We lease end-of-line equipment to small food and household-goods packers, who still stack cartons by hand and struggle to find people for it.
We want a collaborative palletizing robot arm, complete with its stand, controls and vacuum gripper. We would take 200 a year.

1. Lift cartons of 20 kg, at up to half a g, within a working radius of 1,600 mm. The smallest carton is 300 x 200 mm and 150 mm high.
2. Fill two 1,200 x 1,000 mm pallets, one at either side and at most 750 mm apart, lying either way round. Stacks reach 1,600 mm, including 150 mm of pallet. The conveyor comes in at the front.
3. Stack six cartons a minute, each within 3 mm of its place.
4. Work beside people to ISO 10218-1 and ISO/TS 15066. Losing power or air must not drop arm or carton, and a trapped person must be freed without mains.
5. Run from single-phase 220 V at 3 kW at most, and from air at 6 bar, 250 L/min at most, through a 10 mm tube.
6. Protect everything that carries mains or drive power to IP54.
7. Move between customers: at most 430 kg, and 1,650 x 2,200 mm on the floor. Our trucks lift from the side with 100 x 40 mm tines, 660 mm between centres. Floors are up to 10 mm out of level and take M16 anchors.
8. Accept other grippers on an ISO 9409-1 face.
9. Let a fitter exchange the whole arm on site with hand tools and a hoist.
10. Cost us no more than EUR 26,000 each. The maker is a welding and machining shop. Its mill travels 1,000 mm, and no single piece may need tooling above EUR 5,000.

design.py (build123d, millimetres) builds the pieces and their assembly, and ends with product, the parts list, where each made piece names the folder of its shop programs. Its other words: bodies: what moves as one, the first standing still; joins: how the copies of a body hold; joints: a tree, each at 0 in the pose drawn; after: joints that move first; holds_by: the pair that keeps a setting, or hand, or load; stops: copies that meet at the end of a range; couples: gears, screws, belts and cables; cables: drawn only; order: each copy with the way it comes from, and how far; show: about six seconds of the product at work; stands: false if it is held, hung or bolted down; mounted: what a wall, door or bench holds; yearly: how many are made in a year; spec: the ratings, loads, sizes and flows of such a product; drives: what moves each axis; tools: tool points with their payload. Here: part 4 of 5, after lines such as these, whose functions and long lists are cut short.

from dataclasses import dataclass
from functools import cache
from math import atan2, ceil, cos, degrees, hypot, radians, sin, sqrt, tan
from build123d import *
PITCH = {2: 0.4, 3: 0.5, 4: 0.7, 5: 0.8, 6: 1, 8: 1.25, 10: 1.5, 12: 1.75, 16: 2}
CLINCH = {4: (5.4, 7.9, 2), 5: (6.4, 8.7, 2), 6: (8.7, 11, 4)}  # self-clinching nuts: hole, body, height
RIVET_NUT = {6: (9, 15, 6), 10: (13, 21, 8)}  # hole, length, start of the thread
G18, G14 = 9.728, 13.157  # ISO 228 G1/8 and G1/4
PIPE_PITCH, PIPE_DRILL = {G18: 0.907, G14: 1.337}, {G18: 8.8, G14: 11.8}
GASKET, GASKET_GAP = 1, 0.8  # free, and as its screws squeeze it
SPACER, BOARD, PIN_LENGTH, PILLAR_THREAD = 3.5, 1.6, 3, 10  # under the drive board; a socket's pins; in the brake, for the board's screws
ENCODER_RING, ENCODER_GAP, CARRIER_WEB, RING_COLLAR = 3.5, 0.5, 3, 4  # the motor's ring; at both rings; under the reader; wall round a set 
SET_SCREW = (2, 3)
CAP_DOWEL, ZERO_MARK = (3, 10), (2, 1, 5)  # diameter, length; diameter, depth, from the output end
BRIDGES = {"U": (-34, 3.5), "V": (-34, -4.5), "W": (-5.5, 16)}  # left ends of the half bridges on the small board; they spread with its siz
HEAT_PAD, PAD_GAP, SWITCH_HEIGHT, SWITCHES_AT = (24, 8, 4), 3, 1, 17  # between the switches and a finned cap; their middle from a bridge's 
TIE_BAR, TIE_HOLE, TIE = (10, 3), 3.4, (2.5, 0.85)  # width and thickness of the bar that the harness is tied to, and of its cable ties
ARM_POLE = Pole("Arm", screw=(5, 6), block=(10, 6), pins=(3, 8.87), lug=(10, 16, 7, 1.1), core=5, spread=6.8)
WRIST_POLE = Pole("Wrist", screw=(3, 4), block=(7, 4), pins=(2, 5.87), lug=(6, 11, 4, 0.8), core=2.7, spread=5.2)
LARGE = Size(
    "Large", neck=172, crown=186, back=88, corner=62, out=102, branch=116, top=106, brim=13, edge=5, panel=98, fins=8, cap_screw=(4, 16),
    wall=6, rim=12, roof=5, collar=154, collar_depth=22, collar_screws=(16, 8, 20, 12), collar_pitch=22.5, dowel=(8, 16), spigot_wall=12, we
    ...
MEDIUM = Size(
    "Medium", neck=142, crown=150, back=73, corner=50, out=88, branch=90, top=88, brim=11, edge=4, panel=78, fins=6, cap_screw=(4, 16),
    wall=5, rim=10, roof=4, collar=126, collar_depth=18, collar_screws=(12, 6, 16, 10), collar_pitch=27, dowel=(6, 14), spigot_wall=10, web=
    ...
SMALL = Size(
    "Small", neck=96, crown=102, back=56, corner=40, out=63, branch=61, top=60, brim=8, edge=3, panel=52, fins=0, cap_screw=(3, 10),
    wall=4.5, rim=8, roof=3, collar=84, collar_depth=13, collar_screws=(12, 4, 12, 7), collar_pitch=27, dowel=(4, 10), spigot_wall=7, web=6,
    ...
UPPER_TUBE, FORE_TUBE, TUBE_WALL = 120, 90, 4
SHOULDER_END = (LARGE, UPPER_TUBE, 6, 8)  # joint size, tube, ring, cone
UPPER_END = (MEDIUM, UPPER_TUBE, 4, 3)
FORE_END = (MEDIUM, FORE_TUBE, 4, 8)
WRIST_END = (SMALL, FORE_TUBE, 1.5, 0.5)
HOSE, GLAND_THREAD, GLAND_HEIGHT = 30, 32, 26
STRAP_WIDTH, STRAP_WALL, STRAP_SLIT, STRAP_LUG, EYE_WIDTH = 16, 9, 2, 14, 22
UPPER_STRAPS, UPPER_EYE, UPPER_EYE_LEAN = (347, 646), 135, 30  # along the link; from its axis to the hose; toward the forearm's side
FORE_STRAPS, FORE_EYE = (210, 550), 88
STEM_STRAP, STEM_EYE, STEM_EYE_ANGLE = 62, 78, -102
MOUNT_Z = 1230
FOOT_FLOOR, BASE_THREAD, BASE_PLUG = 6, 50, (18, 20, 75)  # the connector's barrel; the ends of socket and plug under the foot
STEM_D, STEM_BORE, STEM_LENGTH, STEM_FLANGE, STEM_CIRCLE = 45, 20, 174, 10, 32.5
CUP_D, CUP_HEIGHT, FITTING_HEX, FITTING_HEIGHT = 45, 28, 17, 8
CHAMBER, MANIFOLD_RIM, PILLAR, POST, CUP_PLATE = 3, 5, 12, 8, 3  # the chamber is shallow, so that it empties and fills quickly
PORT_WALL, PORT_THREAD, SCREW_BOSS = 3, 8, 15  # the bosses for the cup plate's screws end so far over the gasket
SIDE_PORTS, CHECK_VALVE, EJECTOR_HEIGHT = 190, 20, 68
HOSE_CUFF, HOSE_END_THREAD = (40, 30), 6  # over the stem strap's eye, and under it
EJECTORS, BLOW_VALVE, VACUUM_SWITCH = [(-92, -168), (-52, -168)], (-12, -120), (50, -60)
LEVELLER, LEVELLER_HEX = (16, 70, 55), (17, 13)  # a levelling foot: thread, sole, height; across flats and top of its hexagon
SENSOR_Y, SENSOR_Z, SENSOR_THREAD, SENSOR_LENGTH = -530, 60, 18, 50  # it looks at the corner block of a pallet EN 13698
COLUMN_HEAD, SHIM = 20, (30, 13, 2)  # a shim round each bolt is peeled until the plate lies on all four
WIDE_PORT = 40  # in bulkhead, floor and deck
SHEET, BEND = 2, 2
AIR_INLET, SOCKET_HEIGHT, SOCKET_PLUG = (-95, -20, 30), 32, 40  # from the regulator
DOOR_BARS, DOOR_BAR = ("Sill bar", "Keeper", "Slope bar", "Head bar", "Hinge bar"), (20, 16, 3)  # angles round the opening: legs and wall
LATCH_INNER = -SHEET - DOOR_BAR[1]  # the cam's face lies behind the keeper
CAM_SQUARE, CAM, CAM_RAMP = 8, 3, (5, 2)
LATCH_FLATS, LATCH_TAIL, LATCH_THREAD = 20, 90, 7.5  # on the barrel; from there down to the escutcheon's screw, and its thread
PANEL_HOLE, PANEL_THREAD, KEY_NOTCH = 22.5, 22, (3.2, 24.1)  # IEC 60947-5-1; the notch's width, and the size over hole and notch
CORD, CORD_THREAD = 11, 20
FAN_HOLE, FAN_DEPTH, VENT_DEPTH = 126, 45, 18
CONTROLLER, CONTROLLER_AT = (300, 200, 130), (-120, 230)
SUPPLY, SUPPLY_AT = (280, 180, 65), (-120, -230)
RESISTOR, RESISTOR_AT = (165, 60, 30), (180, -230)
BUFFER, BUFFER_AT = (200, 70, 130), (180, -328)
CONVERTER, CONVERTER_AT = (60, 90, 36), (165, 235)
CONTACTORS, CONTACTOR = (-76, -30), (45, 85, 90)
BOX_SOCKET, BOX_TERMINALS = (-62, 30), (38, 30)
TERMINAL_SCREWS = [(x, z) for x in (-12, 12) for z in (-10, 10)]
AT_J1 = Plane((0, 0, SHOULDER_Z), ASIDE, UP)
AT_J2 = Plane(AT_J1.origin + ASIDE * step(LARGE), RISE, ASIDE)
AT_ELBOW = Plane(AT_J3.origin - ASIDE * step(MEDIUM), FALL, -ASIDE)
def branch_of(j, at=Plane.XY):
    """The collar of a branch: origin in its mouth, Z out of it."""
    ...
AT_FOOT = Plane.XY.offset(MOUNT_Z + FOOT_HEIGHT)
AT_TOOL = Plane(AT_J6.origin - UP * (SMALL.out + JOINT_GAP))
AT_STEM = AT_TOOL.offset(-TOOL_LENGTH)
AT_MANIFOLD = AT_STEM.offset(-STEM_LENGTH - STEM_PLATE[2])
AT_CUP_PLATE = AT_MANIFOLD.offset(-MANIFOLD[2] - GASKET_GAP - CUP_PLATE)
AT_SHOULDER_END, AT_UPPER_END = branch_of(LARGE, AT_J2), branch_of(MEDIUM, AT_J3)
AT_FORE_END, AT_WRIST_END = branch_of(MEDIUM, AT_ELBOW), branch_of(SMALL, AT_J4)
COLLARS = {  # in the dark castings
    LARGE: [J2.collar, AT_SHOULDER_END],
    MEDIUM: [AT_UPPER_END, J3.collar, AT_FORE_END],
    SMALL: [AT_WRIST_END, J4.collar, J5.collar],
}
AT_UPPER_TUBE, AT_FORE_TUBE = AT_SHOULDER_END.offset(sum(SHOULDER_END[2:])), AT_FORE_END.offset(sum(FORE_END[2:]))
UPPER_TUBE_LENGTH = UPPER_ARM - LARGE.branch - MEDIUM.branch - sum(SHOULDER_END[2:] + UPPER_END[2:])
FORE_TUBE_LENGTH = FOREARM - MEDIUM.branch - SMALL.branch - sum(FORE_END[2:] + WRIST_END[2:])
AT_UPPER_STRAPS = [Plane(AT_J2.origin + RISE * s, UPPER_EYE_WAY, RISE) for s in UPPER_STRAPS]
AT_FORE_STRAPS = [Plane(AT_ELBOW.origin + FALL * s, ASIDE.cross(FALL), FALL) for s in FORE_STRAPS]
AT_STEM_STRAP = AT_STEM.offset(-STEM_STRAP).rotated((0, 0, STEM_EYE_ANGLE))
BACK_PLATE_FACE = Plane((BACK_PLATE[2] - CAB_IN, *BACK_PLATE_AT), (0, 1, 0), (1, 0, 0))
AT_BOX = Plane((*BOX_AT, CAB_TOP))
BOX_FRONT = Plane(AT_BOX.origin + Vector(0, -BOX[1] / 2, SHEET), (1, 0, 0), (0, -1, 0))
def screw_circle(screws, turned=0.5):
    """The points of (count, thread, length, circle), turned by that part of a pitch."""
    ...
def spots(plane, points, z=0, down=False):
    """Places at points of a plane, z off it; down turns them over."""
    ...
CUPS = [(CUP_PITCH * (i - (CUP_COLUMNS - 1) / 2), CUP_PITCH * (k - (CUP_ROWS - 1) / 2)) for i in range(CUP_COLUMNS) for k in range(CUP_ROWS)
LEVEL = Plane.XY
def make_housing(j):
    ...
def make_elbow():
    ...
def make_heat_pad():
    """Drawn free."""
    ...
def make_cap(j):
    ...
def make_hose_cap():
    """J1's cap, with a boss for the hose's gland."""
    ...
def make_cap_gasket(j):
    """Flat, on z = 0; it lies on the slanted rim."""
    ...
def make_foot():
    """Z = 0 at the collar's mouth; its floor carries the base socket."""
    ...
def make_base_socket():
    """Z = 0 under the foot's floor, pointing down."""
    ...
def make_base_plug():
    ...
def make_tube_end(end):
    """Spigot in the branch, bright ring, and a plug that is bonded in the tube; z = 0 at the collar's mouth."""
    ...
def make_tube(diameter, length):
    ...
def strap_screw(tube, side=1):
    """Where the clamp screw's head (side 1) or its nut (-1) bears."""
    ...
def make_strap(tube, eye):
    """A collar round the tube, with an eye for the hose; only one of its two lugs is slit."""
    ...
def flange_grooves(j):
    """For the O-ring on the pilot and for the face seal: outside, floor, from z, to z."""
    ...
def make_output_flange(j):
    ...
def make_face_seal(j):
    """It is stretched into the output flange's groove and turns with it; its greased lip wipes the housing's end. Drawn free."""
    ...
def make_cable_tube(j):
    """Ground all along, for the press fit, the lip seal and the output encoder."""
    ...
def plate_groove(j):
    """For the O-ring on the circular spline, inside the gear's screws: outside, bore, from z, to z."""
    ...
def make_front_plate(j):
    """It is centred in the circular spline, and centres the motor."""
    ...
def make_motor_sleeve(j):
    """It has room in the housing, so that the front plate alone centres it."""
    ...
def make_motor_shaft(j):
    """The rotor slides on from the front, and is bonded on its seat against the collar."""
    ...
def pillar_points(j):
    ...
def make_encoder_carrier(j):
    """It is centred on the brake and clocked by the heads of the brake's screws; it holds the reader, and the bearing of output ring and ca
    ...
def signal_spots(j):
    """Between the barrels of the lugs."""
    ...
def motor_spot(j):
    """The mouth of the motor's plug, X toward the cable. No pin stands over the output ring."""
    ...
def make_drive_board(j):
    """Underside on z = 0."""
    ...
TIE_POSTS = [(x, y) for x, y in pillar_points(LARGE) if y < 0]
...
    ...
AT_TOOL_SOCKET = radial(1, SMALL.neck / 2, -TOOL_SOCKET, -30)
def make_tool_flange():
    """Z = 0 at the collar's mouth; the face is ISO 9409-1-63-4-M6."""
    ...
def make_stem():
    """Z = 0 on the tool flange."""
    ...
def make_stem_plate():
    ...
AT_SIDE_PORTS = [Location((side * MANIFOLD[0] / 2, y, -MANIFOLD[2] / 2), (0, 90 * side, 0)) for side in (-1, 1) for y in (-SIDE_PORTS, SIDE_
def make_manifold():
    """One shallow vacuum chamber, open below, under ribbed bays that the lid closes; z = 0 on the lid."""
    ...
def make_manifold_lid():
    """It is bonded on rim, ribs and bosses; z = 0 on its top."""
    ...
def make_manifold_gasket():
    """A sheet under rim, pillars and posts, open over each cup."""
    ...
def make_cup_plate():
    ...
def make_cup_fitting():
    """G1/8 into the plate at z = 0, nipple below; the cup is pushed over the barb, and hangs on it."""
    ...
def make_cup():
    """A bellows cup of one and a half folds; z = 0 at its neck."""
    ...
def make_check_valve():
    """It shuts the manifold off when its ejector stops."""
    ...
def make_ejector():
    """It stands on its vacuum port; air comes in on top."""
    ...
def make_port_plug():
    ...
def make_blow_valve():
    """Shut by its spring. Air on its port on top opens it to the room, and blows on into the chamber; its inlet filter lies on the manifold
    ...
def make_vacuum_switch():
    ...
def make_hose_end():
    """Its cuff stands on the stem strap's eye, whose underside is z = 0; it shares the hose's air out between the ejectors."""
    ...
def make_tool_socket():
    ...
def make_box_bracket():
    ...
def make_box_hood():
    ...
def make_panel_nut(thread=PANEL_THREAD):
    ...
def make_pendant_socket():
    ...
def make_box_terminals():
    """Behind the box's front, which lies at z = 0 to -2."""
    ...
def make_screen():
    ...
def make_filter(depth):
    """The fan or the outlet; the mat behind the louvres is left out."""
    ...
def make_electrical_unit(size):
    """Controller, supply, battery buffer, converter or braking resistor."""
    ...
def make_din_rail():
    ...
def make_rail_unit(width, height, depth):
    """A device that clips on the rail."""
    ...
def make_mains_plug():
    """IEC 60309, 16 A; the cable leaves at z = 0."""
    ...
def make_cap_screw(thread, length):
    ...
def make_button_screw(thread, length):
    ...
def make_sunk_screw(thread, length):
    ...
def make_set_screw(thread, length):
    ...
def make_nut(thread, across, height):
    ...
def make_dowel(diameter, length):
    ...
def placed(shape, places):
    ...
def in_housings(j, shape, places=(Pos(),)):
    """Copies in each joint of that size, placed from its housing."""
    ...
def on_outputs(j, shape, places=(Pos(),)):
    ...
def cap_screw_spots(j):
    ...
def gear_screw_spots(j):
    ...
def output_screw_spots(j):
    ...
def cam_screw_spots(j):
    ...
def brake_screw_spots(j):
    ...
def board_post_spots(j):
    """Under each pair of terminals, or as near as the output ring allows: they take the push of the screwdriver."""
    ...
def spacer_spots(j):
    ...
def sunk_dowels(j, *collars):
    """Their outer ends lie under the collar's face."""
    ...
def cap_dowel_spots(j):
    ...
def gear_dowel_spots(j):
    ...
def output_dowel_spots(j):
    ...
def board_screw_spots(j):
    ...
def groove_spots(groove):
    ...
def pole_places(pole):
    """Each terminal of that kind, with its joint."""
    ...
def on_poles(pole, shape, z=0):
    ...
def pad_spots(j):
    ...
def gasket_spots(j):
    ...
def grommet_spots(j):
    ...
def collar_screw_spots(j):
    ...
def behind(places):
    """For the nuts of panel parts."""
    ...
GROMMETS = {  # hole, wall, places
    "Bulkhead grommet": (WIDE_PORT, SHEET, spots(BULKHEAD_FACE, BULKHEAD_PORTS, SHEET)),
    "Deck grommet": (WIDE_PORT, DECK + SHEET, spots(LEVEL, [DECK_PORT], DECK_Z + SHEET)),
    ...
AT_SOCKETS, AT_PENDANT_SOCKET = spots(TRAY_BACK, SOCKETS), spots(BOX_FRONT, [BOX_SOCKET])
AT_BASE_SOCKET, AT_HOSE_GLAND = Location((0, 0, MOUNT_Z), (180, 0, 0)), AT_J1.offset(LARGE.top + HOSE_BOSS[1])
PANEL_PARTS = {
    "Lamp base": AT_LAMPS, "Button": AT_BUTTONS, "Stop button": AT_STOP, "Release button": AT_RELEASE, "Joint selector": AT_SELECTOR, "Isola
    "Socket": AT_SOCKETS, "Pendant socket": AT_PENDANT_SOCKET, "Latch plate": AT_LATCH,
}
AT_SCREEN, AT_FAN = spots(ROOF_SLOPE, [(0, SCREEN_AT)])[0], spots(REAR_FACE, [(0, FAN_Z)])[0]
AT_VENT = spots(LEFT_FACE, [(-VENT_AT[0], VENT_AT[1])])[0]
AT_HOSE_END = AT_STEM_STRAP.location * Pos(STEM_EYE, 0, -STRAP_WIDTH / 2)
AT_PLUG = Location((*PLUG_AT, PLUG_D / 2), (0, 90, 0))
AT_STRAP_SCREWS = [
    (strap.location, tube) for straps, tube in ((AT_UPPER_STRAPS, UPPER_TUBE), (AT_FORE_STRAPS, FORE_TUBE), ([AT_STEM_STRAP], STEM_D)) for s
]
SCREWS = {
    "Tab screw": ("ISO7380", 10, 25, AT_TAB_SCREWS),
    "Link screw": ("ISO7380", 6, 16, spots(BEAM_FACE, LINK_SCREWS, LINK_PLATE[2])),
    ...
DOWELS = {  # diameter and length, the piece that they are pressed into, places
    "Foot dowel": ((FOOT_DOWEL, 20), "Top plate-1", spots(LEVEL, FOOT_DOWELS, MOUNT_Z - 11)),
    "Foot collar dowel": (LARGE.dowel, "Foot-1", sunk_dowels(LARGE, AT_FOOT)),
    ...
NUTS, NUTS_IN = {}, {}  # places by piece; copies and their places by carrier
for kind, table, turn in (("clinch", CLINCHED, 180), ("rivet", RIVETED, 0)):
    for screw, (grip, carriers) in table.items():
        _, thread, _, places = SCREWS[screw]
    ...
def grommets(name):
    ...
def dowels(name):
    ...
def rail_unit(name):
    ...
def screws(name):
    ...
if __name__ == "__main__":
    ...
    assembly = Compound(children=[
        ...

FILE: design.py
        *[nut for places in PANEL_PARTS.values() for nut in placed(make_panel_nut(), behind(places))],  # Panel nut
        AT_SCREEN * make_screen(),  # Touch screen-1
        AT_FAN * make_filter(FAN_DEPTH),  # Filter fan-1
        AT_VENT * make_filter(VENT_DEPTH),  # Outlet filter-1
        AT_PLUG * make_mains_plug(),  # Mains plug-1
        BACK_PLATE_FACE.location * Pos(CONTROLLER_AT) * make_electrical_unit(CONTROLLER),  # Controller-1
        BACK_PLATE_FACE.location * Pos(SUPPLY_AT) * make_electrical_unit(SUPPLY),  # Arm supply-1
        BACK_PLATE_FACE.location * Pos(RESISTOR_AT) * make_electrical_unit(RESISTOR),  # Braking resistor-1
        BACK_PLATE_FACE.location * Pos(BUFFER_AT) * make_electrical_unit(BUFFER),  # Battery buffer-1
        BACK_PLATE_FACE.location * Pos(CONVERTER_AT) * make_electrical_unit(CONVERTER),  # Brake converter-1
        BACK_PLATE_FACE.location * make_din_rail(),  # DIN rail-1
        rail_unit("Breaker"),  # Breaker-1
        rail_unit("Control supply"),  # Control supply-1
        rail_unit("Arm fuse"),  # Arm fuse-1
        rail_unit("PLC"),  # PLC-1
        rail_unit("Safety relay"),  # Safety relay-1
        rail_unit("Terminal row"),  # Terminal row-1
        *placed(make_rail_unit(*CONTACTOR), spots(BACK_PLATE_FACE, [(x, 0) for x in CONTACTORS])),  # Contactor
        AT_BOX.location * make_box_bracket(),  # Box bracket-1
        AT_BOX.location * make_box_hood(),  # Box hood-1
        *placed(make_pendant_socket(), AT_PENDANT_SOCKET),  # Pendant socket
        BOX_FRONT.location * Pos(BOX_TERMINALS) * make_box_terminals(),  # Box terminals-1
        *screws("Floor screw"),  # Floor screw
        *screws("Cover screw"),  # Cover screw
        *screws("Roof screw"),  # Roof screw
        *screws("Tray screw"),  # Tray screw
        *screws("Valve screw"),  # Valve screw
        *screws("Screen screw"),  # Screen screw
        *screws("Fan screw"),  # Fan screw
        *screws("Vent screw"),  # Vent screw
        *screws("Latch screw"),  # Latch screw
        *screws("Escutcheon screw"),  # Escutcheon screw
        *screws("Unit screw"),  # Unit screw
        *screws("Rail screw"),  # Rail screw
        *screws("Hinge screw"),  # Hinge screw
        *screws("Bracket screw"),  # Bracket screw
        *screws("Hood screw"),  # Hood screw
        *screws("Terminal screw"),  # Terminal screw
        *grommets("Bulkhead grommet"),  # Bulkhead grommet
        *grommets("Deck grommet"),  # Deck grommet
        *grommets("Column grommet"),  # Column grommet
        *grommets("Frame grommet"),  # Frame grommet
        *grommets("Rail grommet"),  # Rail grommet
        *grommets("Lid grommet"),  # Lid grommet
        AT_FOOT.location * make_foot(),  # Foot-1
        AT_BASE_SOCKET * make_base_socket(),  # Base socket-1
        AT_BASE_SOCKET * make_base_plug(),  # Base plug-1
        Pos(0, 0, MOUNT_Z + FOOT_FLOOR) * make_panel_nut(BASE_THREAD),  # Base nut-1
        *dowels("Foot dowel"),  # Foot dowel
        *dowels("Foot collar dowel"),  # Foot collar dowel
        *screws("Foot bolt"),  # Foot bolt
        *screws("Foot screw"),  # Foot screw
        *in_housings(LARGE, make_housing(LARGE)),  # Large housing
        *in_housings(LARGE, make_dowel(*LARGE.dowel), sunk_dowels(LARGE, branch_of(LARGE))),  # Large branch dowel
        *in_housings(LARGE, make_dowel(*CAP_DOWEL), cap_dowel_spots(LARGE)),  # Large cap dowel
        AT_J1.location * make_hose_cap(),  # Hose cap-1
        AT_J2.location * make_cap(LARGE),  # Large cap-1
        *in_housings(LARGE, make_cap_gasket(LARGE), gasket_spots(LARGE)),  # Large cap gasket
        *in_housings(LARGE, make_heat_pad(), pad_spots(LARGE)),  # Large heat pad
        *in_housings(LARGE, make_cap_screw(*LARGE.cap_screw), cap_screw_spots(LARGE)),  # Large cap screw
        *on_outputs(LARGE, make_output_flange(LARGE)),  # Large output flange
        *on_outputs(LARGE, make_cable_tube(LARGE)),  # Large cable tube
        *on_outputs(LARGE, make_face_seal(LARGE)),  # Large face seal
        *on_outputs(LARGE, make_o_ring(*LARGE.pilot_ring), groove_spots(flange_grooves(LARGE)[0])),  # Large pilot O-ring
        *on_outputs(LARGE, make_grommet(LARGE), grommet_spots(LARGE)),  # Large grommet
        *on_outputs(LARGE, make_cap_screw(*LARGE.output_screws[1:3]), output_screw_spots(LARGE)),  # Large output screw
        *on_outputs(LARGE, make_dowel(*LARGE.dowel), output_dowel_spots(LARGE)),  # Large output dowel
        *placed(make_sunk_screw(*LARGE.collar_screws[1:3]), collar_screw_spots(LARGE)),  # Large collar screw
        *in_housings(LARGE, make_output_bearing_outer(LARGE)),  # Large output bearing outer
        *on_outputs(LARGE, make_output_bearing_inner(LARGE)),  # Large output bearing inner
        *in_housings(LARGE, make_circular_spline(LARGE)),  # Large circular spline
        *on_outputs(LARGE, make_flexspline(LARGE)),  # Large flexspline
        *in_housings(LARGE, make_wave_generator(LARGE)),  # Large wave generator
        *in_housings(LARGE, make_cap_screw(*LARGE.gear_screws[1:3]), gear_screw_spots(LARGE)),  # Large gear screw
        *in_housings(LARGE, make_dowel(*LARGE.gear_dowel), gear_dowel_spots(LARGE)),  # Large gear dowel
        *in_housings(LARGE, make_cap_screw(*LARGE.cam_screws[1:3]), cam_screw_spots(LARGE)),  # Large cam screw
        *in_housings(LARGE, make_front_plate(LARGE)),  # Large front plate
        *in_housings(LARGE, make_o_ring(*LARGE.plate_ring), groove_spots(plate_groove(LARGE))),  # Large plate O-ring
        *in_housings(LARGE, make_shaft_seal(LARGE)),  # Large shaft seal
        *in_housings(LARGE, make_motor_sleeve(LARGE)),  # Large motor sleeve
        *in_housings(LARGE, make_stator(LARGE)),  # Large stator
        *in_housings(LARGE, make_rotor(LARGE)),  # Large rotor
        *in_housings(LARGE, make_motor_shaft(LARGE)),  # Large motor shaft
        *in_housings(LARGE, make_bearing_ring(LARGE.front, outer=True), [Pos(0, 0, LARGE.z_front)]),  # Large front bearing outer
        *in_housings(LARGE, make_bearing_ring(LARGE.front, outer=False), [Pos(0, 0, LARGE.z_front)]),  # Large front bearing inner
        *in_housings(LARGE, make_bearing_ring(LARGE.rear, outer=True), [Pos(0, 0, LARGE.z_rear)]),  # Large rear bearing outer
        *in_housings(LARGE, make_bearing_ring(LARGE.rear, outer=False), [Pos(0, 0, LARGE.z_rear)]),  # Large rear bearing inner

        *in_housings(LARGE, make_tube_seal(LARGE)),  # Large tube seal
        *in_housings(LARGE, make_brake(LARGE)),  # Large brake
        *in_housings(LARGE, make_brake_disc(LARGE)),  # Large brake disc
        *in_housings(LARGE, make_cap_screw(*LARGE.brake_screws[1:3]), brake_screw_spots(LARGE)),  # Large brake screw
        *in_housings(LARGE, make_motor_encoder(LARGE)),  # Large motor encoder
        *in_housings(LARGE, make_set_screw(*SET_SCREW), set_screw_spots(LARGE)[:1]),  # Large motor set screw
        *in_housings(LARGE, make_encoder_carrier(LARGE)),  # Large encoder carrier
        *in_housings(LARGE, make_bearing_ring(LARGE.ring_bearing, outer=True), [Pos(0, 0, LARGE.z_ring_bearing)]),  # Large encoder bearing outer
        *in_housings(LARGE, make_bearing_ring(LARGE.ring_bearing, outer=False), [Pos(0, 0, LARGE.z_ring_bearing)]),  # Large encoder bearing inner
        *in_housings(LARGE, make_encoder_reader(LARGE)),  # Large encoder reader
        *in_housings(LARGE, make_output_encoder(LARGE)),  # Large output encoder
        *in_housings(LARGE, make_set_screw(*SET_SCREW), set_screw_spots(LARGE)[1:]),  # Large output set screw
        *in_housings(LARGE, make_spacer(), spacer_spots(LARGE)),  # Large spacer
        *in_housings(LARGE, make_spacer(), board_post_spots(LARGE)),  # Large board post
        *in_housings(LARGE, make_drive_board(LARGE), [Pos(0, 0, LARGE.z_board)]),  # Large drive board
        *in_housings(LARGE, make_cap_screw(3, 20), board_screw_spots(LARGE)),  # Large board screw
        *in_housings(LARGE, make_signal_socket(), signal_spots(LARGE)),  # Large signal socket
        *in_housings(LARGE, make_motor_socket(LARGE), [motor_spot(LARGE)]),  # Large motor socket
        *in_housings(LARGE, make_spacer(TIE_SPACER), spots(LEVEL, TIE_POSTS, LARGE.z_board + BOARD)),  # Large tie spacer
        *in_housings(LARGE, make_tie_bar(), [AT_TIE_BAR]),  # Large tie bar
        *in_housings(LARGE, make_cap_screw(3, 30), spots(Plane(AT_TIE_BAR), TIE_BAR_SCREWS, TIE_BAR[1])),  # Large tie screw
        *in_housings(LARGE, make_cable_tie(), AT_TIES),  # Large cable tie
        *in_housings(LARGE, make_lead_sleeve(), [AT_TIE_BAR * Location((0, 0, TIE_BAR[1] + ARM_POLE.core / 2), (90, 0, 0))]),  # Large lead sleeve
        *in_housings(MEDIUM, make_housing(MEDIUM)),  # Medium housing
        *in_housings(MEDIUM, make_dowel(*MEDIUM.dowel), sunk_dowels(MEDIUM, branch_of(MEDIUM))),  # Medium branch dowel
        *in_housings(MEDIUM, make_dowel(*CAP_DOWEL), cap_dowel_spots(MEDIUM)),  # Medium cap dowel
        *in_housings(MEDIUM, make_cap(MEDIUM)),  # Medium cap
        *in_housings(MEDIUM, make_cap_gasket(MEDIUM), gasket_spots(MEDIUM)),  # Medium cap gasket
        *in_housings(MEDIUM, make_heat_pad(), pad_spots(MEDIUM)),  # Medium heat pad
        *in_housings(MEDIUM, make_cap_screw(*MEDIUM.cap_screw), cap_screw_spots(MEDIUM)),  # Medium cap screw
        *on_outputs(MEDIUM, make_output_flange(MEDIUM)),  # Medium output flange
        *on_outputs(MEDIUM, make_cable_tube(MEDIUM)),  # Medium cable tube
        *on_outputs(MEDIUM, make_face_seal(MEDIUM)),  # Medium face seal
        *on_outputs(MEDIUM, make_o_ring(*MEDIUM.pilot_ring), groove_spots(flange_grooves(MEDIUM)[0])),  # Medium pilot O-ring
        *on_outputs(MEDIUM, make_grommet(MEDIUM), grommet_spots(MEDIUM)),  # Medium grommet
        *on_outputs(MEDIUM, make_cap_screw(*MEDIUM.output_screws[1:3]), output_screw_spots(MEDIUM)),  # Medium output screw
        *on_outputs(MEDIUM, make_dowel(*MEDIUM.dowel), output_dowel_spots(MEDIUM)),  # Medium output dowel
        *placed(make_sunk_screw(*MEDIUM.collar_screws[1:3]), collar_screw_spots(MEDIUM)),  # Medium collar screw
        *in_housings(MEDIUM, make_output_bearing_outer(MEDIUM)),  # Medium output bearing outer
        *on_outputs(MEDIUM, make_output_bearing_inner(MEDIUM)),  # Medium output bearing inner
        *in_housings(MEDIUM, make_circular_spline(MEDIUM)),  # Medium circular spline
        *on_outputs(MEDIUM, make_flexspline(MEDIUM)),  # Medium flexspline
        *in_housings(MEDIUM, make_wave_generator(MEDIUM)),  # Medium wave generator
        *in_housings(MEDIUM, make_cap_screw(*MEDIUM.gear_screws[1:3]), gear_screw_spots(MEDIUM)),  # Medium gear screw
        *in_housings(MEDIUM, make_dowel(*MEDIUM.gear_dowel), gear_dowel_spots(MEDIUM)),  # Medium gear dowel
        *in_housings(MEDIUM, make_cap_screw(*MEDIUM.cam_screws[1:3]), cam_screw_spots(MEDIUM)),  # Medium cam screw
        *in_housings(MEDIUM, make_front_plate(MEDIUM)),  # Medium front plate
        *in_housings(MEDIUM, make_o_ring(*MEDIUM.plate_ring), groove_spots(plate_groove(MEDIUM))),  # Medium plate O-ring
        *in_housings(MEDIUM, make_shaft_seal(MEDIUM)),  # Medium shaft seal
        *in_housings(MEDIUM, make_motor_sleeve(MEDIUM)),  # Medium motor sleeve
        *in_housings(MEDIUM, make_stator(MEDIUM)),  # Medium stator
        *in_housings(MEDIUM, make_rotor(MEDIUM)),  # Medium rotor
        *in_housings(MEDIUM, make_motor_shaft(MEDIUM)),  # Medium motor shaft
        *in_housings(MEDIUM, make_bearing_ring(MEDIUM.front, outer=True), [Pos(0, 0, MEDIUM.z_front)]),  # Medium front bearing outer
        *in_housings(MEDIUM, make_bearing_ring(MEDIUM.front, outer=False), [Pos(0, 0, MEDIUM.z_front)]),  # Medium front bearing inner
        *in_housings(MEDIUM, make_bearing_ring(MEDIUM.rear, outer=True), [Pos(0, 0, MEDIUM.z_rear)]),  # Medium rear bearing outer
        *in_housings(MEDIUM, make_bearing_ring(MEDIUM.rear, outer=False), [Pos(0, 0, MEDIUM.z_rear)]),  # Medium rear bearing inner
        *in_housings(MEDIUM, make_tube_seal(MEDIUM)),  # Medium tube seal
        *in_housings(MEDIUM, make_brake(MEDIUM)),  # Medium brake
        *in_housings(MEDIUM, make_brake_disc(MEDIUM)),  # Medium brake disc
        *in_housings(MEDIUM, make_cap_screw(*MEDIUM.brake_screws[1:3]), brake_screw_spots(MEDIUM)),  # Medium brake screw
        *in_housings(MEDIUM, make_motor_encoder(MEDIUM)),  # Medium motor encoder
        *in_housings(MEDIUM, make_set_screw(*SET_SCREW), set_screw_spots(MEDIUM)[:1]),  # Medium motor set screw
        *in_housings(MEDIUM, make_encoder_carrier(MEDIUM)),  # Medium encoder carrier
        *in_housings(MEDIUM, make_bearing_ring(MEDIUM.ring_bearing, outer=True), [Pos(0, 0, MEDIUM.z_ring_bearing)]),  # Medium encoder bearing outer
        *in_housings(MEDIUM, make_bearing_ring(MEDIUM.ring_bearing, outer=False), [Pos(0, 0, MEDIUM.z_ring_bearing)]),  # Medium encoder bearing inner
        *in_housings(MEDIUM, make_encoder_reader(MEDIUM)),  # Medium encoder reader
        *in_housings(MEDIUM, make_output_encoder(MEDIUM)),  # Medium output encoder
        *in_housings(MEDIUM, make_set_screw(*SET_SCREW), set_screw_spots(MEDIUM)[1:]),  # Medium output set screw
        *in_housings(MEDIUM, make_spacer(), spacer_spots(MEDIUM)),  # Medium spacer
        *in_housings(MEDIUM, make_spacer(), board_post_spots(MEDIUM)),  # Medium board post
        *in_housings(MEDIUM, make_drive_board(MEDIUM), [Pos(0, 0, MEDIUM.z_board)]),  # Medium drive board
        *in_housings(MEDIUM, make_cap_screw(3, 20), board_screw_spots(MEDIUM)),  # Medium board screw
        *in_housings(MEDIUM, make_signal_socket(), signal_spots(MEDIUM)),  # Medium signal socket
        *in_housings(MEDIUM, make_motor_socket(MEDIUM), [motor_spot(MEDIUM)]),  # Medium motor socket
        *in_housings(SMALL, make_housing(SMALL)),  # Small housing
        *in_housings(SMALL, make_dowel(*SMALL.dowel), sunk_dowels(SMALL, branch_of(SMALL))),  # Small branch dowel
        *in_housings(SMALL, make_dowel(*CAP_DOWEL), cap_dowel_spots(SMALL)),  # Small cap dowel
        *in_housings(SMALL, make_cap(SMALL)),  # Small cap
        *in_housings(SMALL, make_cap_gasket(SMALL), gasket_spots(SMALL)),  # Small cap gasket
        *in_housings(SMALL, make_cap_screw(*SMALL.cap_screw), cap_screw_spots(SMALL)),  # Small cap screw
        *on_outputs(SMALL, make_output_flange(SMALL)),  # Small output flange
        *on_outputs(SMALL, make_cable_tube(SMALL)),  # Small cable tube
        *on_outputs(SMALL, make_face_seal(SMALL)),  # Small face seal
        *on_outputs(SMALL, make_o_ring(*SMALL.pilot_ring), groove_spots(flange_grooves(SMALL)[0])),  # Small pilot O-ring
        *on_outputs(SMALL, make_grommet(SMALL), grommet_spots(SMALL)),  # Small grommet
        *on_outputs(SMALL, make_cap_screw(*SMALL.output_screws[1:3]), output_screw_spots(SMALL)),  # Small output screw
        *on_outputs(SMALL, make_dowel(*SMALL.dowel), output_dowel_spots(SMALL)),  # Small output dowel
        *placed(make_sunk_screw(*SMALL.collar_screws[1:3]), collar_screw_spots(SMALL)),  # Small collar screw
        *in_housings(SMALL, make_output_bearing_outer(SMALL)),  # Small output bearing outer
        *on_outputs(SMALL, make_output_bearing_inner(SMALL)),  # Small output bearing inner
        *in_housings(SMALL, make_circular_spline(SMALL)),  # Small circular spline
        *on_outputs(SMALL, make_flexspline(SMALL)),  # Small flexspline
        *in_housings(SMALL, make_wave_generator(SMALL)),  # Small wave generator
        *in_housings(SMALL, make_cap_screw(*SMALL.gear_screws[1:3]), gear_screw_spots(SMALL)),  # Small gear screw
        *in_housings(SMALL, make_dowel(*SMALL.gear_dowel), gear_dowel_spots(SMALL)),  # Small gear dowel
        *in_housings(SMALL, make_cap_screw(*SMALL.cam_screws[1:3]), cam_screw_spots(SMALL)),  # Small cam screw
        *in_housings(SMALL, make_front_plate(SMALL)),  # Small front plate
        *in_housings(SMALL, make_o_ring(*SMALL.plate_ring), groove_spots(plate_groove(SMALL))),  # Small plate O-ring
        *in_housings(SMALL, make_shaft_seal(SMALL)),  # Small shaft seal
        *in_housings(SMALL, make_motor_sleeve(SMALL)),  # Small motor sleeve
        *in_housings(SMALL, make_stator(SMALL)),  # Small stator
        *in_housings(SMALL, make_rotor(SMALL)),  # Small rotor
        *in_housings(SMALL, make_motor_shaft(SMALL)),  # Small motor shaft
        *in_housings(SMALL, make_bearing_ring(SMALL.front, outer=True), [Pos(0, 0, SMALL.z_front)]),  # Small front bearing outer
        *in_housings(SMALL, make_bearing_ring(SMALL.front, outer=False), [Pos(0, 0, SMALL.z_front)]),  # Small front bearing inner
        *in_housings(SMALL, make_bearing_ring(SMALL.rear, outer=True), [Pos(0, 0, SMALL.z_rear)]),  # Small rear bearing outer
        *in_housings(SMALL, make_bearing_ring(SMALL.rear, outer=False), [Pos(0, 0, SMALL.z_rear)]),  # Small rear bearing inner
        *in_housings(SMALL, make_tube_seal(SMALL)),  # Small tube seal
        *in_housings(SMALL, make_brake(SMALL)),  # Small brake
        *in_housings(SMALL, make_brake_disc(SMALL)),  # Small brake disc
        *in_housings(SMALL, make_cap_screw(*SMALL.brake_screws[1:3]), brake_screw_spots(SMALL)),  # Small brake screw
        *in_housings(SMALL, make_motor_encoder(SMALL)),  # Small motor encoder
        *in_housings(SMALL, make_set_screw(*SET_SCREW), set_screw_spots(SMALL)[:1]),  # Small motor set screw
        *in_housings(SMALL, make_encoder_carrier(SMALL)),  # Small encoder carrier
        *in_housings(SMALL, make_bearing_ring(SMALL.ring_bearing, outer=True), [Pos(0, 0, SMALL.z_ring_bearing)]),  # Small encoder bearing outer
        *in_housings(SMALL, make_bearing_ring(SMALL.ring_bearing, outer=False), [Pos(0, 0, SMALL.z_ring_bearing)]),  # Small encoder bearing inner
        *in_housings(SMALL, make_encoder_reader(SMALL)),  # Small encoder reader
        *in_housings(SMALL, make_output_encoder(SMALL)),  # Small output encoder
        *in_housings(SMALL, make_set_screw(*SET_SCREW), set_screw_spots(SMALL)[1:]),  # Small output set screw
        *in_housings(SMALL, make_spacer(), spacer_spots(SMALL)),  # Small spacer
        *in_housings(SMALL, make_spacer(), board_post_spots(SMALL)),  # Small board post
        *in_housings(SMALL, make_drive_board(SMALL), [Pos(0, 0, SMALL.z_board)]),  # Small drive board
        *in_housings(SMALL, make_cap_screw(3, 20), board_screw_spots(SMALL)),  # Small board screw
        *in_housings(SMALL, make_signal_socket(), signal_spots(SMALL)),  # Small signal socket
        *in_housings(SMALL, make_motor_socket(SMALL), [motor_spot(SMALL)]),  # Small motor socket
        *on_poles(ARM_POLE, make_terminal(ARM_POLE)),  # Arm terminal
        *on_poles(ARM_POLE, make_lug(ARM_POLE), ARM_POLE.block[1]),  # Arm lug
        *on_poles(ARM_POLE, make_button_screw(*ARM_POLE.screw), ARM_POLE.block[1] + ARM_POLE.lug[3]),  # Arm lug screw
        *on_poles(WRIST_POLE, make_terminal(WRIST_POLE)),  # Wrist terminal
        *on_poles(WRIST_POLE, make_lug(WRIST_POLE), WRIST_POLE.block[1]),  # Wrist lug
        *on_poles(WRIST_POLE, make_button_screw(*WRIST_POLE.screw), WRIST_POLE.block[1] + WRIST_POLE.lug[3]),  # Wrist lug screw
        AT_SHOULDER_END.location * make_tube_end(SHOULDER_END),  # Shoulder tube end-1
        AT_UPPER_TUBE.location * make_tube(UPPER_TUBE, UPPER_TUBE_LENGTH),  # Upper arm tube-1
        AT_UPPER_END.location * make_tube_end(UPPER_END),  # Upper tube end-1
        AT_ELBOW.location * make_elbow(),  # Elbow piece-1
        *dowels("Elbow dowel"),  # Elbow dowel
        AT_FORE_END.location * make_tube_end(FORE_END),  # Forearm tube end-1
        AT_FORE_TUBE.location * make_tube(FORE_TUBE, FORE_TUBE_LENGTH),  # Forearm tube-1
        AT_WRIST_END.location * make_tube_end(WRIST_END),  # Wrist tube end-1
        *placed(make_strap(UPPER_TUBE, UPPER_EYE), AT_UPPER_STRAPS),  # Upper arm strap
        *placed(make_strap(FORE_TUBE, FORE_EYE), AT_FORE_STRAPS),  # Forearm strap
        AT_STEM_STRAP.location * make_strap(STEM_D, STEM_EYE),  # Stem strap-1
        *placed(make_nut(4, 7, 3.2), [strap * strap_screw(tube, -1) for strap, tube in AT_STRAP_SCREWS]),  # Strap nut
        *screws("Strap screw"),  # Strap screw
        *screws("Tube screw"),  # Tube screw
        AT_TOOL.location * make_tool_flange(),  # Tool flange-1
        AT_TOOL.location * AT_TOOL_SOCKET[0] * make_tool_socket(),  # Tool socket-1
        *dowels("Flange dowel"),  # Flange dowel
        *dowels("Tool dowel"),  # Tool dowel
        *dowels("Gripper dowel"),  # Gripper dowel
        AT_STEM.location * make_stem(),  # Stem-1
        AT_MANIFOLD.location * make_stem_plate(),  # Stem plate-1
        AT_MANIFOLD.location * make_manifold(),  # Manifold-1
        AT_MANIFOLD.location * make_manifold_lid(),  # Manifold lid-1
        AT_CUP_PLATE.offset(CUP_PLATE + (GASKET_GAP - GASKET) / 2).location * make_manifold_gasket(),  # Manifold gasket-1
        AT_CUP_PLATE.location * make_cup_plate(),  # Cup plate-1
        *placed(make_cup_fitting(), spots(AT_CUP_PLATE, CUPS)),  # Cup fitting
        *placed(make_cup(), spots(AT_CUP_PLATE, CUPS, -FITTING_HEIGHT)),  # Cup
        *placed(make_port_plug(), [AT_MANIFOLD.location * port for port in AT_SIDE_PORTS]),  # Port plug
        *placed(make_check_valve(), spots(AT_MANIFOLD, EJECTORS)),  # Check valve
        *placed(make_ejector(), spots(AT_MANIFOLD, EJECTORS, CHECK_VALVE)),  # Ejector
        *placed(make_blow_valve(), spots(AT_MANIFOLD, [BLOW_VALVE])),  # Release valve
        *placed(make_vacuum_switch(), spots(AT_MANIFOLD, [VACUUM_SWITCH])),  # Vacuum switch
        AT_HOSE_END * make_hose_end(),  # Hose end-1
        *screws("Flange screw"),  # Flange screw
        *screws("Stem screw"),  # Stem screw
        *screws("Stem foot screw"),  # Stem foot screw
        *screws("Manifold screw"),  # Manifold screw
        *screws("Cup plate screw"),  # Cup plate screw
    ])

# ---------------------------------------------------------------- the product: pieces

BLACK, GREY, DARK, RED, BRIGHT = "#1b1c1f paint", "#8d9ba1 paint", "#2b333b paint", "#e0303c paint", "aluminium"
S235, DC01, AL6061, NBR = "mild steel S235", "steel DC01", "aluminium 6061-T6", "rubber NBR"
PIECES = {}


def made(names, material, finish, **more):
    for name in names:
        PIECES[name] = {"folder": name.lower().replace(" ", "_"), "material": material, "finish": finish, **more}


def bought(name, what, finish, grams=None, material=None, threads=None):
    more = {"grams": grams, "material": material, "threads": threads}
    PIECES[name] = {"bought": what, "finish": finish, **{key: value for key, value in more.items() if value}}


def male(d, pitch, length, start=0):
    return [{"male": True, "d": d, "pitch": pitch, "from": [0, 0, -start], "to": [0, 0, -length]}]


def female(d, points, z0, z1, pitch=None):
    return [{"male": False, "d": d, "pitch": pitch or PITCH[d], "from": [x, y, z0], "to": [x, y, z1]} for x, y in points]


def set_screw_thread(j, ring):
    mouth, floor = (list(set_screw_spots(j, out)[ring].position) for out in (RING_COLLAR, 0))
    return [{"male": False, "d": SET_SCREW[0], "pitch": PITCH[SET_SCREW[0]], "from": mouth, "to": floor}]


made(["Cross beam", "Side rail", "Rail floor", "Rear member", "Cross member", "Beam cap", "Rear cap", "Levelling post", "Column pad"], S235, BLACK)
made(["Deck", "Anchor tab", "Link plate", "Sensor plate", "Column foot", "Column", "Column head", "Top plate"], S235, BLACK)
made(["Front cover", "Front lid", "Front floor", "Backing strip", "Column cover", "Air tray", "Tray frame"], DC01, GREY)
made(["Right wall", "Left wall", "Roof", "Bulkhead", "Cabinet floor", "Back plate", "Door"], DC01, GREY)
made(DOOR_BARS, S235, GREY)
made(["Box bracket", "Box hood"], DC01, BLACK)
made(["Foot", "Shoulder tube end", "Upper arm tube", "Upper tube end", "Forearm tube end", "Forearm tube", "Wrist tube end"], AL6061, BRIGHT)
made(["Tool flange", "Stem", "Stem plate", "Manifold", "Manifold lid", "Cup plate"], AL6061, BRIGHT)
made(["Elbow piece"], "aluminium A356", DARK)
made(["Hose cap"], AL6061, RED)
made(["Upper arm strap", "Forearm strap", "Stem strap"], "PETG", "black plastic")
made(["Manifold gasket"], NBR, "black rubber")
made(["Large tie bar"], "phenolic laminate", "#7a4a22 plastic")

for name, (standard, thread, length, _) in SCREWS.items():
    bought(name, f"{standard} M{thread}x{length}", "zinc steel")
for name, (hole, wall, _) in GROMMETS.items():
    # Those of the rear cabinet have a membrane that closes round the cables; all are drawn open
    bought(name, f"{'membrane' if hole == WIDE_PORT else 'open'} grommet for a hole of {hole} in a wall of {wall}", "black rubber", material=NBR)
bought("Strap nut", "ISO4032 M4", "zinc steel")
for thread in CLINCH:
    bought(f"M{thread} clinch nut", f"CLINCH M{thread}", "zinc steel")
for thread, (_, length, start) in RIVET_NUT.items():
    bought(f"M{thread} rivet nut", f"knurled rivet nut M{thread} with small head", "zinc steel", material=DC01, threads=female(thread, [(0, 0)], -start, -length))
bought("Door seal", "self-adhesive hollow door seal, its corners vulcanised", "black rubber", material="rubber EPDM")
bought("Earth stud", "STUD M5x16", "zinc steel")
bought("Earth lug", "ring terminal M5 with serrated face", "brass", material="brass C360")
bought("Earth nut", "ISO4032 M5", "zinc steel")
for name, (size, _, _) in DOWELS.items():
    bought(name, "ISO2338 {}x{}".format(*size), "steel")
bought("Levelling foot", "levelling foot M16, sole 70, hexagon 17, 10 kN", "zinc steel", material=S235,
       threads=[{"male": True, "d": LEVELLER[0], "pitch": PITCH[LEVELLER[0]], "from": [0, 0, LEVELLER_HEX[1]], "to": [0, 0, LEVELLER[2]]}])
bought("Levelling nut", "ISO4035 M16", "zinc steel")
bought("Shim", "laminated peel shim {} x {} x {}".format(*SHIM), "stainless steel", material="stainless steel 304")

PANEL_MALE = male(PANEL_THREAD, 1, 14)
bought("Panel nut", "lock nut M22x1", "black plastic", 3, "PA6", female(PANEL_THREAD, [(0, 0)], 0, 4, 1))
bought("Hose gland nut", "lock nut M32x1.5", "black plastic", 5, "PA6", female(GLAND_THREAD, [(0, 0)], 0, 4, 1.5))
BASE_CONNECTOR = "keyed hybrid connector M50, IP67: two contacts of 48 V 70 A, ten signal contacts, air lines of 4 and, on a rotary fitting, of 8, with cable clamps"
bought("Base socket", BASE_CONNECTOR, "aluminium", 130, AL6061, male(BASE_THREAD, 1.5, BASE_PLUG[0]))
bought("Base plug", BASE_CONNECTOR, "aluminium", 170, AL6061)
bought("Base nut", "lock nut M50x1.5", "aluminium", 8, AL6061, female(BASE_THREAD, [(0, 0)], 0, 4, 1.5))
bought("Hose gland", "conduit fitting M32x1.5 with a clamping insert for three", "black plastic", 25, "PA6", male(GLAND_THREAD, 1.5, 12))
bought("Hose end", "conduit end M32x1.5 with push-in distributor, 8 to 6 and 6, and two ways through", "black plastic", 25, "PA6", male(GLAND_THREAD, 1.5, HOSE_END_THREAD, -EYE_WIDTH))
bought("Gland nut", "lock nut M20x1.5", "black plastic", 3, "PA6", female(CORD_THREAD, [(0, 0)], 0, 4, 1.5))
bought("Mains gland", "cable gland M20x1.5 with strain relief", "black plastic", 12, "PA6", male(CORD_THREAD, 1.5, 12))
bought("Air gland", "cable gland M20x1.5 with an insert for four", "black plastic", 12, "PA6", male(CORD_THREAD, 1.5, 12))
bought("Lamp base", "dome indicator lamp 24 V 1 W", "black plastic", 50, "PC", PANEL_MALE)
bought("Amber dome", "dome indicator lamp 24 V 1 W", "#f0a030 plastic", 20, "PC")
bought("Clear dome", "dome indicator lamp 24 V 1 W", "#c8c8c8 plastic", 20, "PC")
bought("Button", "push button 22 mm, 24 V 3 A", "#2e9e4f plastic", 35, "PC", PANEL_MALE)
bought("Stop button", "emergency stop button 22 mm, two channels, 24 V 3 A", "#d01818 plastic", 60, "PC", PANEL_MALE)
bought("Release button", "guarded push button 22 mm, two make contacts, 48 V 2 A", "#2050e0 plastic", 40, "PC", PANEL_MALE)
bought("Joint selector", "selector switch 22 mm, off and six ways, 24 V 1 A", "black plastic", 45, "PC", PANEL_MALE)
bought("Isolator", "main isolator switch, two poles, 230 V 25 A", "#d01818 plastic", 150, "PC", PANEL_MALE)
bought("Socket", "bulkhead socket 22 mm for an M12 plug, 24 V 5 A", "chrome", 40, "brass C360", PANEL_MALE + female(12, [(0, 0)], SOCKET_HEIGHT, SOCKET_HEIGHT - 9, 1))
bought("Socket plug", "cable plug M12, 24 V 4 A", "black plastic", 15, "PA6", male(12, 1, 8))
bought("Pendant socket", "bulkhead Ethernet socket", "aluminium", 60, "zinc", PANEL_MALE)
bought("Box terminals", "terminal block 24 V 10 A", "grey plastic", 30, "PA6", female(4, TERMINAL_SCREWS, -SHEET, -SHEET - 9))
bought("Latch plate", "quarter-turn door latch with key lock, handle and detent", "chrome", 110, "zinc", PANEL_MALE + female(4, [(0, -LATCH_TAIL)], 0, LATCH_THREAD))
bought("Latch lever", "quarter-turn door latch with key lock, handle and detent", "chrome", 75, "zinc", female(5, [(0, 0)], LATCH_INNER - CAM + 0.2, LATCH_INNER - CAM + 12))
bought("Latch cam", "ramped latch cam 45 with square hole 8", "zinc steel", 20, DC01)
bought("Mains plug", "plug IEC 60309, 230 V 16 A", "#1c4fa0 plastic", 130, "PA6")
bought("Wall hinge leaf", "cabinet hinge 64 x 68", "black paint", 70, "zinc")
bought("Door hinge leaf", "cabinet hinge 64 x 68", "black paint", 70, "zinc")
bought("Touch screen", "touch screen 10.1 inch, 24 V 12 W", "black plastic", 1000, "ABS")
bought("Filter fan", "filter fan 150, IP54, 24 V 6 W", "light grey plastic", 450, "ABS")
bought("Outlet filter", "outlet filter 150, IP54", "light grey plastic", 160, "ABS")
bought("Controller", "robot controller with safety module and brake chopper, 24 V 60 W", "dark grey paint", 4500, DC01)
bought("Arm supply", "enclosed power supply 230 V to 48 V 62 A, with short-circuit trip", "aluminium", 4000, AL6061)
bought("Braking resistor", "braking resistor 0.82 ohm 200 W with thermostat", "aluminium", 550, AL6061)
bought("Battery buffer", "DC UPS 24 V 5 A with charger, fuse, charge monitor and sealed lead battery of 1.3 Ah", "dark grey paint", 2200, DC01)
bought("Brake converter", "enclosed DC converter 24 V to 48 V 0.6 A, with short-circuit trip", "aluminium", 200, AL6061)
bought("DIN rail", "top-hat rail EN 60715 35 x 7.5", "zinc steel", 190, DC01)
bought("Breaker", "circuit breaker, two poles, 230 V 16 A, with rail clip", "white plastic", 220, "PA6")
bought("Control supply", "enclosed power supply 230 V to 24 V 10 A, with rail clip", "aluminium", 1000, AL6061)
bought("Contactor", "contactor 48 V DC 80 A, coil 24 V, with rail clip", "dark grey plastic", 520, "PA6")
bought("Arm fuse", "fuse 63 A gG in its holder, 48 V DC, with rail clip", "white plastic", 130, "PA6")
bought("Safety relay", "safety relay, coils 24 V, two pairs of force-guided contacts 48 V 6 A, each with a fuse of 2 A, and a break contact, with rail clip", "#e0c020 plastic", 170, "PA6")
bought("PLC", "PLC, 24 inputs and 24 outputs, 24 V, with rail clip", "dark grey plastic", 480, "ABS")
bought("Terminal row", "finger-safe terminal blocks, the mains poles under a cover, with rail clip", "grey plastic", 200, "PA6")
bought("Pallet sensor", "photoelectric sensor M18 with M12 connector, 24 V", "chrome", 40, "brass C360", male(SENSOR_THREAD, 1, SENSOR_LENGTH - 10) + male(12, 1, SENSOR_LENGTH, SENSOR_LENGTH - 10))
bought("Sensor nut", "lock nut M18x1", "chrome", 8, "brass C360", female(SENSOR_THREAD, [(0, 0)], 0, 4, 1))
bought("Sensor plug", "cable plug M12 with coupling nut, 24 V 4 A", "black plastic", 15, "PA6", female(12, [(0, 0)], -8, 0, 1))
bought("Filter regulator", "filter regulator with shut-off and gauge, G3/8, 10 bar", "aluminium", 600, AL6061)
bought("Air valve", "solenoid valve 2 x 3/2, suction that keeps its state and blow-off normally closed, G1/4, 24 V 3 W", "white plastic", 320, AL6061)
bought("Pressure switch", "pressure switch with silencer, 10 bar, 24 V", "white plastic", 110, "ABS")
bought("Tool socket", "tool socket M8, 48 V 2 A and CAN, with the bus's end resistor", "chrome", 6, "brass C360", male(8, 1, 9))

G18_MALE = male(G18, PIPE_PITCH[G18], PORT_THREAD)
bought("Ejector", "vacuum ejector G1/8, 110 L/min", "aluminium", 95, AL6061, G18_MALE)
bought("Check valve", "vacuum check valve G1/8", "aluminium", 15, AL6061, G18_MALE + female(G18, [(0, 0)], CHECK_VALVE, CHECK_VALVE - PORT_THREAD - 1, PIPE_PITCH[G18]))
bought("Port plug", "blanking plug G1/8 with seal ring", "chrome", 5, "brass C360", male(G18, PIPE_PITCH[G18], MANIFOLD_RIM))
bought("Release valve", "vacuum blow-off valve G1/4, bore 8, normally closed, opened by the blow-off air, with inlet filter", "aluminium", 140, AL6061, male(G14, PIPE_PITCH[G14], PORT_THREAD))
bought("Vacuum switch", "vacuum switch G1/8, 24 V", "white plastic", 45, "ABS", G18_MALE)
bought("Cup fitting", "cup fitting G1/8 with seal ring and check valve", "aluminium", 4, AL6061, [{"male": True, "d": G18, "pitch": PIPE_PITCH[G18], "from": [0, 0, 0], "to": [0, 0, 5]}])
bought("Cup", "bellows suction cup 45", "#b0204a rubber", 9, "silicone")
for pole, amps, section in ((ARM_POLE, 85, 10), (WRIST_POLE, 50, 2.5)):
    thread, top = pole.screw[0], pole.block[1]
    bought(f"{pole.name} terminal", f"solder-in screw terminal M{thread}, {amps} A", "chrome", material="brass C360", threads=female(thread, [(0, 0)], top, 0.3))
    bought(f"{pole.name} lug", f"ring terminal DIN 46234 {thread}-{section}", "chrome", material="copper")
    bought(f"{pole.name} lug screw", "ISO7380 M{}x{}".format(*pole.screw), "zinc steel")
bought("Large tie spacer", f"solder-on spacer 6 x 3.2 x {TIE_SPACER:g}", "brass", material="brass C360")
bought("Large tie screw", "ISO4762 M3x30", "zinc steel")
bought("Large cable tie", f"cable tie {TIE[0]} x 100", "black plastic", material="PA6")
bought("Large lead sleeve", "silicone sleeve 3 x 5 x 10", "grey rubber", material="silicone")

# Gear unit, its ratio and the grams of outer ring, inner ring, circular spline, flexspline and wave generator; motor, brake; rated and peak N m, degrees a second;
# the amperes of the motor's socket, and those that the joint takes from the bus and passes on, which together never pass the supply's
# A joint gives 0.8 of motor torque times ratio when rated, and 0.75 at the peak, within what its gear bears.
# The gears have the catalogue's outside, length and ring width; their case, output bearing and bolt circle are made to order
RATINGS = {
    LARGE: dict(gear="size 45", ratio=120, gear_grams=(1900, 1400, 1200, 250, 650), motor="124, 48 V 2 kW, 8 Nm, 12 Nm peak",
                motor_grams=(1590, 525), brake=(16, 1150), rated=765, peak=1070, speed=120, amps=60, bus_amps=(42, 62)),
    MEDIUM: dict(gear="size 40", ratio=120, gear_grams=(1200, 780, 720, 190, 450), motor="104, 48 V 0.95 kW, 3.8 Nm, 6 Nm peak",
                 motor_grams=(900, 280), brake=(6, 660), rated=365, peak=540, speed=120, amps=30, bus_amps=(20, 26)),
    SMALL: dict(gear="size 25", ratio=120, gear_grams=(330, 220, 180, 65, 130), motor="63, 48 V 0.38 kW, 1 Nm, 2 Nm peak",
                motor_grams=(200, 80), brake=(1.2, 160), rated=96, peak=180, speed=180, amps=20, bus_amps=(8, 18)),
}
GEAR_PARTS = ("output bearing outer", "output bearing inner", "circular spline", "flexspline", "wave generator")

for j, rating in RATINGS.items():
    of = lambda piece: f"{j.name} {piece}"
    made([of("housing")], "aluminium A356", DARK)
    made([of("cap")], AL6061, RED)
    made([of("cap gasket")], NBR, "black rubber")
    made([of("output flange")], "aluminium 7075-T6", BRIGHT)
    made([of("front plate"), of("motor sleeve"), of("encoder carrier")], AL6061, BRIGHT)
    made([of("motor shaft")], "alloy steel 42CrMo4", "steel")
    made([of("cable tube")], "stainless steel 304", "stainless steel")
    made([of("drive board")], "FR4", "green plastic")
    made([of("face seal")], NBR, "black rubber")
    for piece, grams in zip(GEAR_PARTS, rating["gear_grams"]):
        threads = female(j.output_screws[1], screw_circle(j.output_screws), j.z_out, j.z_cup - 2) if piece == "output bearing inner" else None
        bought(of(piece), f"strain wave reducer {rating['gear']}, {rating['ratio']}:1, with sealed crossed roller bearing and O-rings between its own parts", "steel", grams, "alloy steel 42CrMo4", threads)
    bought(of("stator"), f"frameless motor {rating['motor']}", "copper", rating["motor_grams"][0])
    bought(of("rotor"), f"frameless motor {rating['motor']}", "blackened steel", rating["motor_grams"][1])
    for end, (number, bore, outside, width) in (("front", j.front), ("rear", j.rear), ("encoder", j.ring_bearing)):
        for ring in ("outer", "inner"):
            bought(of(f"{end} bearing {ring}"), f"ball bearing {number} 2RS C3, {bore} x {outside} x {width}", "steel")
    brake = f"spring-applied brake {rating['brake'][0]} Nm, 48 V 12 W"
    bought(of("brake"), brake, "blackened steel", rating["brake"][1], threads=female(3, pillar_points(j), j.z_pillars, j.z_pillars - PILLAR_THREAD))
    bought(of("brake disc"), brake, "#6b5a45 plastic", round(rating["brake"][1] / 25))
    bought(of("motor encoder"), f"magnetic encoder ring {j.ring} x {j.tail} on a hub with set screw", "dark grey plastic", round(j.ring / 2), AL6061, set_screw_thread(j, 0))
    bought(of("output encoder"), f"absolute magnetic encoder ring {j.ring} x {j.tube[0]}, 20 bit, on a hub with set screw", "dark grey plastic", round(j.ring / 2), AL6061, set_screw_thread(j, 1))
    for piece in ("motor set screw", "output set screw"):
        bought(of(piece), "ISO4026 M{}x{}".format(*SET_SCREW), "blackened steel")
    for piece, size in (("branch dowel", j.dowel), ("output dowel", j.dowel), ("gear dowel", j.gear_dowel), ("cap dowel", CAP_DOWEL)):
        bought(of(piece), "ISO2338 {}x{}".format(*size), "steel")
    bought(of("encoder reader"), f"two-sided encoder reader for rings of {j.ring}, 3.3 V", "#1c4fa0 plastic", round(j.ring / 3), "FR4")
    bought(of("motor socket"), f"keyed and latched plug with cable clamp and board socket, three phases and thermistor, {rating['amps']} A", "#e0b020 plastic", round(j.motor_plug[1] / 2.5), "PA6")
    bought(of("signal socket"), "keyed and latched plug and board socket, six contacts at a pitch of 1, 50 V 2 A", "white plastic", 0.5, "PA6")
    for piece, size in (("pilot O-ring", j.pilot_ring), ("plate O-ring", j.plate_ring)):
        bought(of(piece), "ORING {}x{}".format(*size), "black rubber", material=NBR)
    bought(of("shaft seal"), f"radial shaft seal {j.front[1]} x {j.seal[0]} x {j.seal[1]}", "black rubber", material=NBR)
    bought(of("grommet"), f"tube grommet {j.tube[1]}", "black rubber", material=NBR)
    bought(of("tube seal"), f"radial shaft seal {j.tube[0]} x {j.nose} x {j.tube_seal}", "black rubber", material=NBR)
    if j.fins:
        bought(of("heat pad"), "soft thermal pad {} x {} x {}, 6 W/mK".format(*HEAT_PAD), "#7fa8d0 rubber", material="silicone")
    bought(of("spacer"), f"solder-on spacer 6 x 3.2 x {SPACER}", "brass", material="brass C360")
    bought(of("board post"), f"insulating spacer 6 x 3.2 x {SPACER}", "white plastic", material="PA6")
    bought(of("collar screw"), "ISO10642 M{1}x{2}".format(*j.collar_screws), "blackened steel")
    bought(of("cap screw"), "ISO4762 M{}x{}".format(*j.cap_screw), "blackened steel")
    bought(of("board screw"), "ISO4762 M3x20", "zinc steel")
    for piece, sizes in (("gear screw", j.gear_screws), ("output screw", j.output_screws), ("cam screw", j.cam_screws), ("brake screw", j.brake_screws)):
        bought(of(piece), "ISO4762 M{1}x{2}".format(*sizes), "blackened steel")

# ---------------------------------------------------------------- bodies, joins and joints


def copies(name, count=None, start=0):
    return [f"{name}-{k + 1}" for k in range(start, len(SCREWS[name][3]) if count is None else start + count)]


def collar_screws(j, collar):
    if collar is AT_FOOT or collar is AT_TOOL:
        return copies("Foot screw" if collar is AT_FOOT else "Flange screw")
    count = j.collar_screws[0]
    return copies(f"{j.name} collar screw", count, count * COLLARS[j].index(collar))


def joint_copies(joint, *pieces):
    j = joint.size
    counts = {
        "cap screw": 4, "grommet": 2, "cap dowel": 2, "spacer": j.brake_screws[0], "board screw": len(board_screw_spots(j)), "brake screw": j.brake_screws[0],
        "gear screw": j.gear_screws[0], "output screw": j.output_screws[0], "cam screw": j.cam_screws[0], "signal socket": 2, "board post": 2, "heat pad": len(BRIDGES) * bool(j.fins),
        **{piece: count * (j == LARGE) for piece, count in TIED.items()},
    }
    return [copy for piece in pieces for copy in joint.copies(piece, counts.get(piece, 1))]


def pole_copies(joint, *pieces):
    return [f"{pole.name} {piece}-{k + 1}" for piece in pieces for pole in (ARM_POLE, WRIST_POLE) for k, (owner, _) in enumerate(pole_places(pole)) if owner is joint]


TIED = {"tie spacer": len(TIE_POSTS), "tie bar": 1, "tie screw": len(TIE_POSTS), "cable tie": len(AT_TIES), "lead sleeve": 1}
WITH_HOUSING = (
    "housing", "branch dowel", "cap dowel", "cap gasket", "cap screw", "heat pad", "output bearing outer", "circular spline", "gear screw", "gear dowel", "front plate", "plate O-ring", "shaft seal",
    "motor sleeve", "stator", "front bearing outer", "rear bearing outer", "brake", "brake screw", "encoder carrier", "encoder bearing outer", "encoder reader",
    "spacer", "board post", "drive board", "board screw", "signal socket", "motor socket", *TIED,
)
WITH_OUTPUT = (
    "output flange", "cable tube", "face seal", "pilot O-ring", "grommet", "output screw", "output dowel", "output bearing inner", "flexspline", "output encoder", "output set screw",
    "encoder bearing inner",
)
WITH_ROTOR = ("motor shaft", "rotor", "wave generator", "cam screw", "front bearing inner", "rear bearing inner", "tube seal", "brake disc", "motor encoder", "motor set screw")
CUP_COUNT = len(CUPS)
GRIPPER = [
    "Tool flange-1", "Tool socket-1", "Tool dowel-1", "Stem-1", "Stem plate-1", "Stem strap-1", "Strap screw-5", "Strap nut-5", "Manifold-1", "Manifold lid-1", "Manifold gasket-1", "Cup plate-1",
    "Flange dowel-1", *copies("Gripper dowel", 4), *copies("Check valve", 2), *copies("Port plug", len(AT_SIDE_PORTS)),
    "Hose end-1", "Hose gland nut-1", "Release valve-1", "Vacuum switch-1", *copies("Ejector", 2), *copies("Cup fitting", CUP_COUNT), *copies("Cup", CUP_COUNT),
    *copies("Stem screw"), *copies("Stem foot screw"), *copies("Manifold screw"), *copies("Cup plate screw"),
]
NUT_OF = {copy: f"Panel nut-{k + 1}" for k, copy in enumerate(copy for name, places in PANEL_PARTS.items() for copy in copies(name, len(places)))}
BODIES = {
    "station": ["Cross beam-1"],
    "shoulder": ["Hose gland-1"],
    "upper arm": [
        "Shoulder tube end-1", "Upper arm tube-1", "Upper tube end-1", *copies("Upper arm strap", 2), *copies("Strap screw", 2), *copies("Strap nut", 2), *copies("Tube screw", 8),
        *collar_screws(LARGE, AT_SHOULDER_END), *collar_screws(MEDIUM, AT_UPPER_END),
    ],
    "forearm": [
        "Elbow piece-1", "Forearm tube end-1", "Forearm tube-1", "Wrist tube end-1", *copies("Forearm strap", 2), *copies("Strap screw", 2, 2), *copies("Strap nut", 2, 2),
        *copies("Elbow dowel", 2), *copies("Tube screw", 8, 8), *collar_screws(MEDIUM, AT_FORE_END), *collar_screws(SMALL, AT_WRIST_END),
    ],
    "wrist 1": [],
    "wrist 2": [],
    "tool": GRIPPER,
    "door": [
        "Door-1", "Door seal-1", "Latch plate-1", NUT_OF["Latch plate-1"], "Escutcheon screw-1", *copies("Door hinge leaf", 3), *copies("Hinge screw", 6, 6), *NUTS_IN["Door-1"],
        "Earth stud-2", "Earth lug-2", "Earth nut-2",
    ],
    "latch": ["Latch lever-1", "Latch cam-1", "Latch screw-1"],
}


def joined(how, to, *others):
    return [[other, to, how] for other in others]
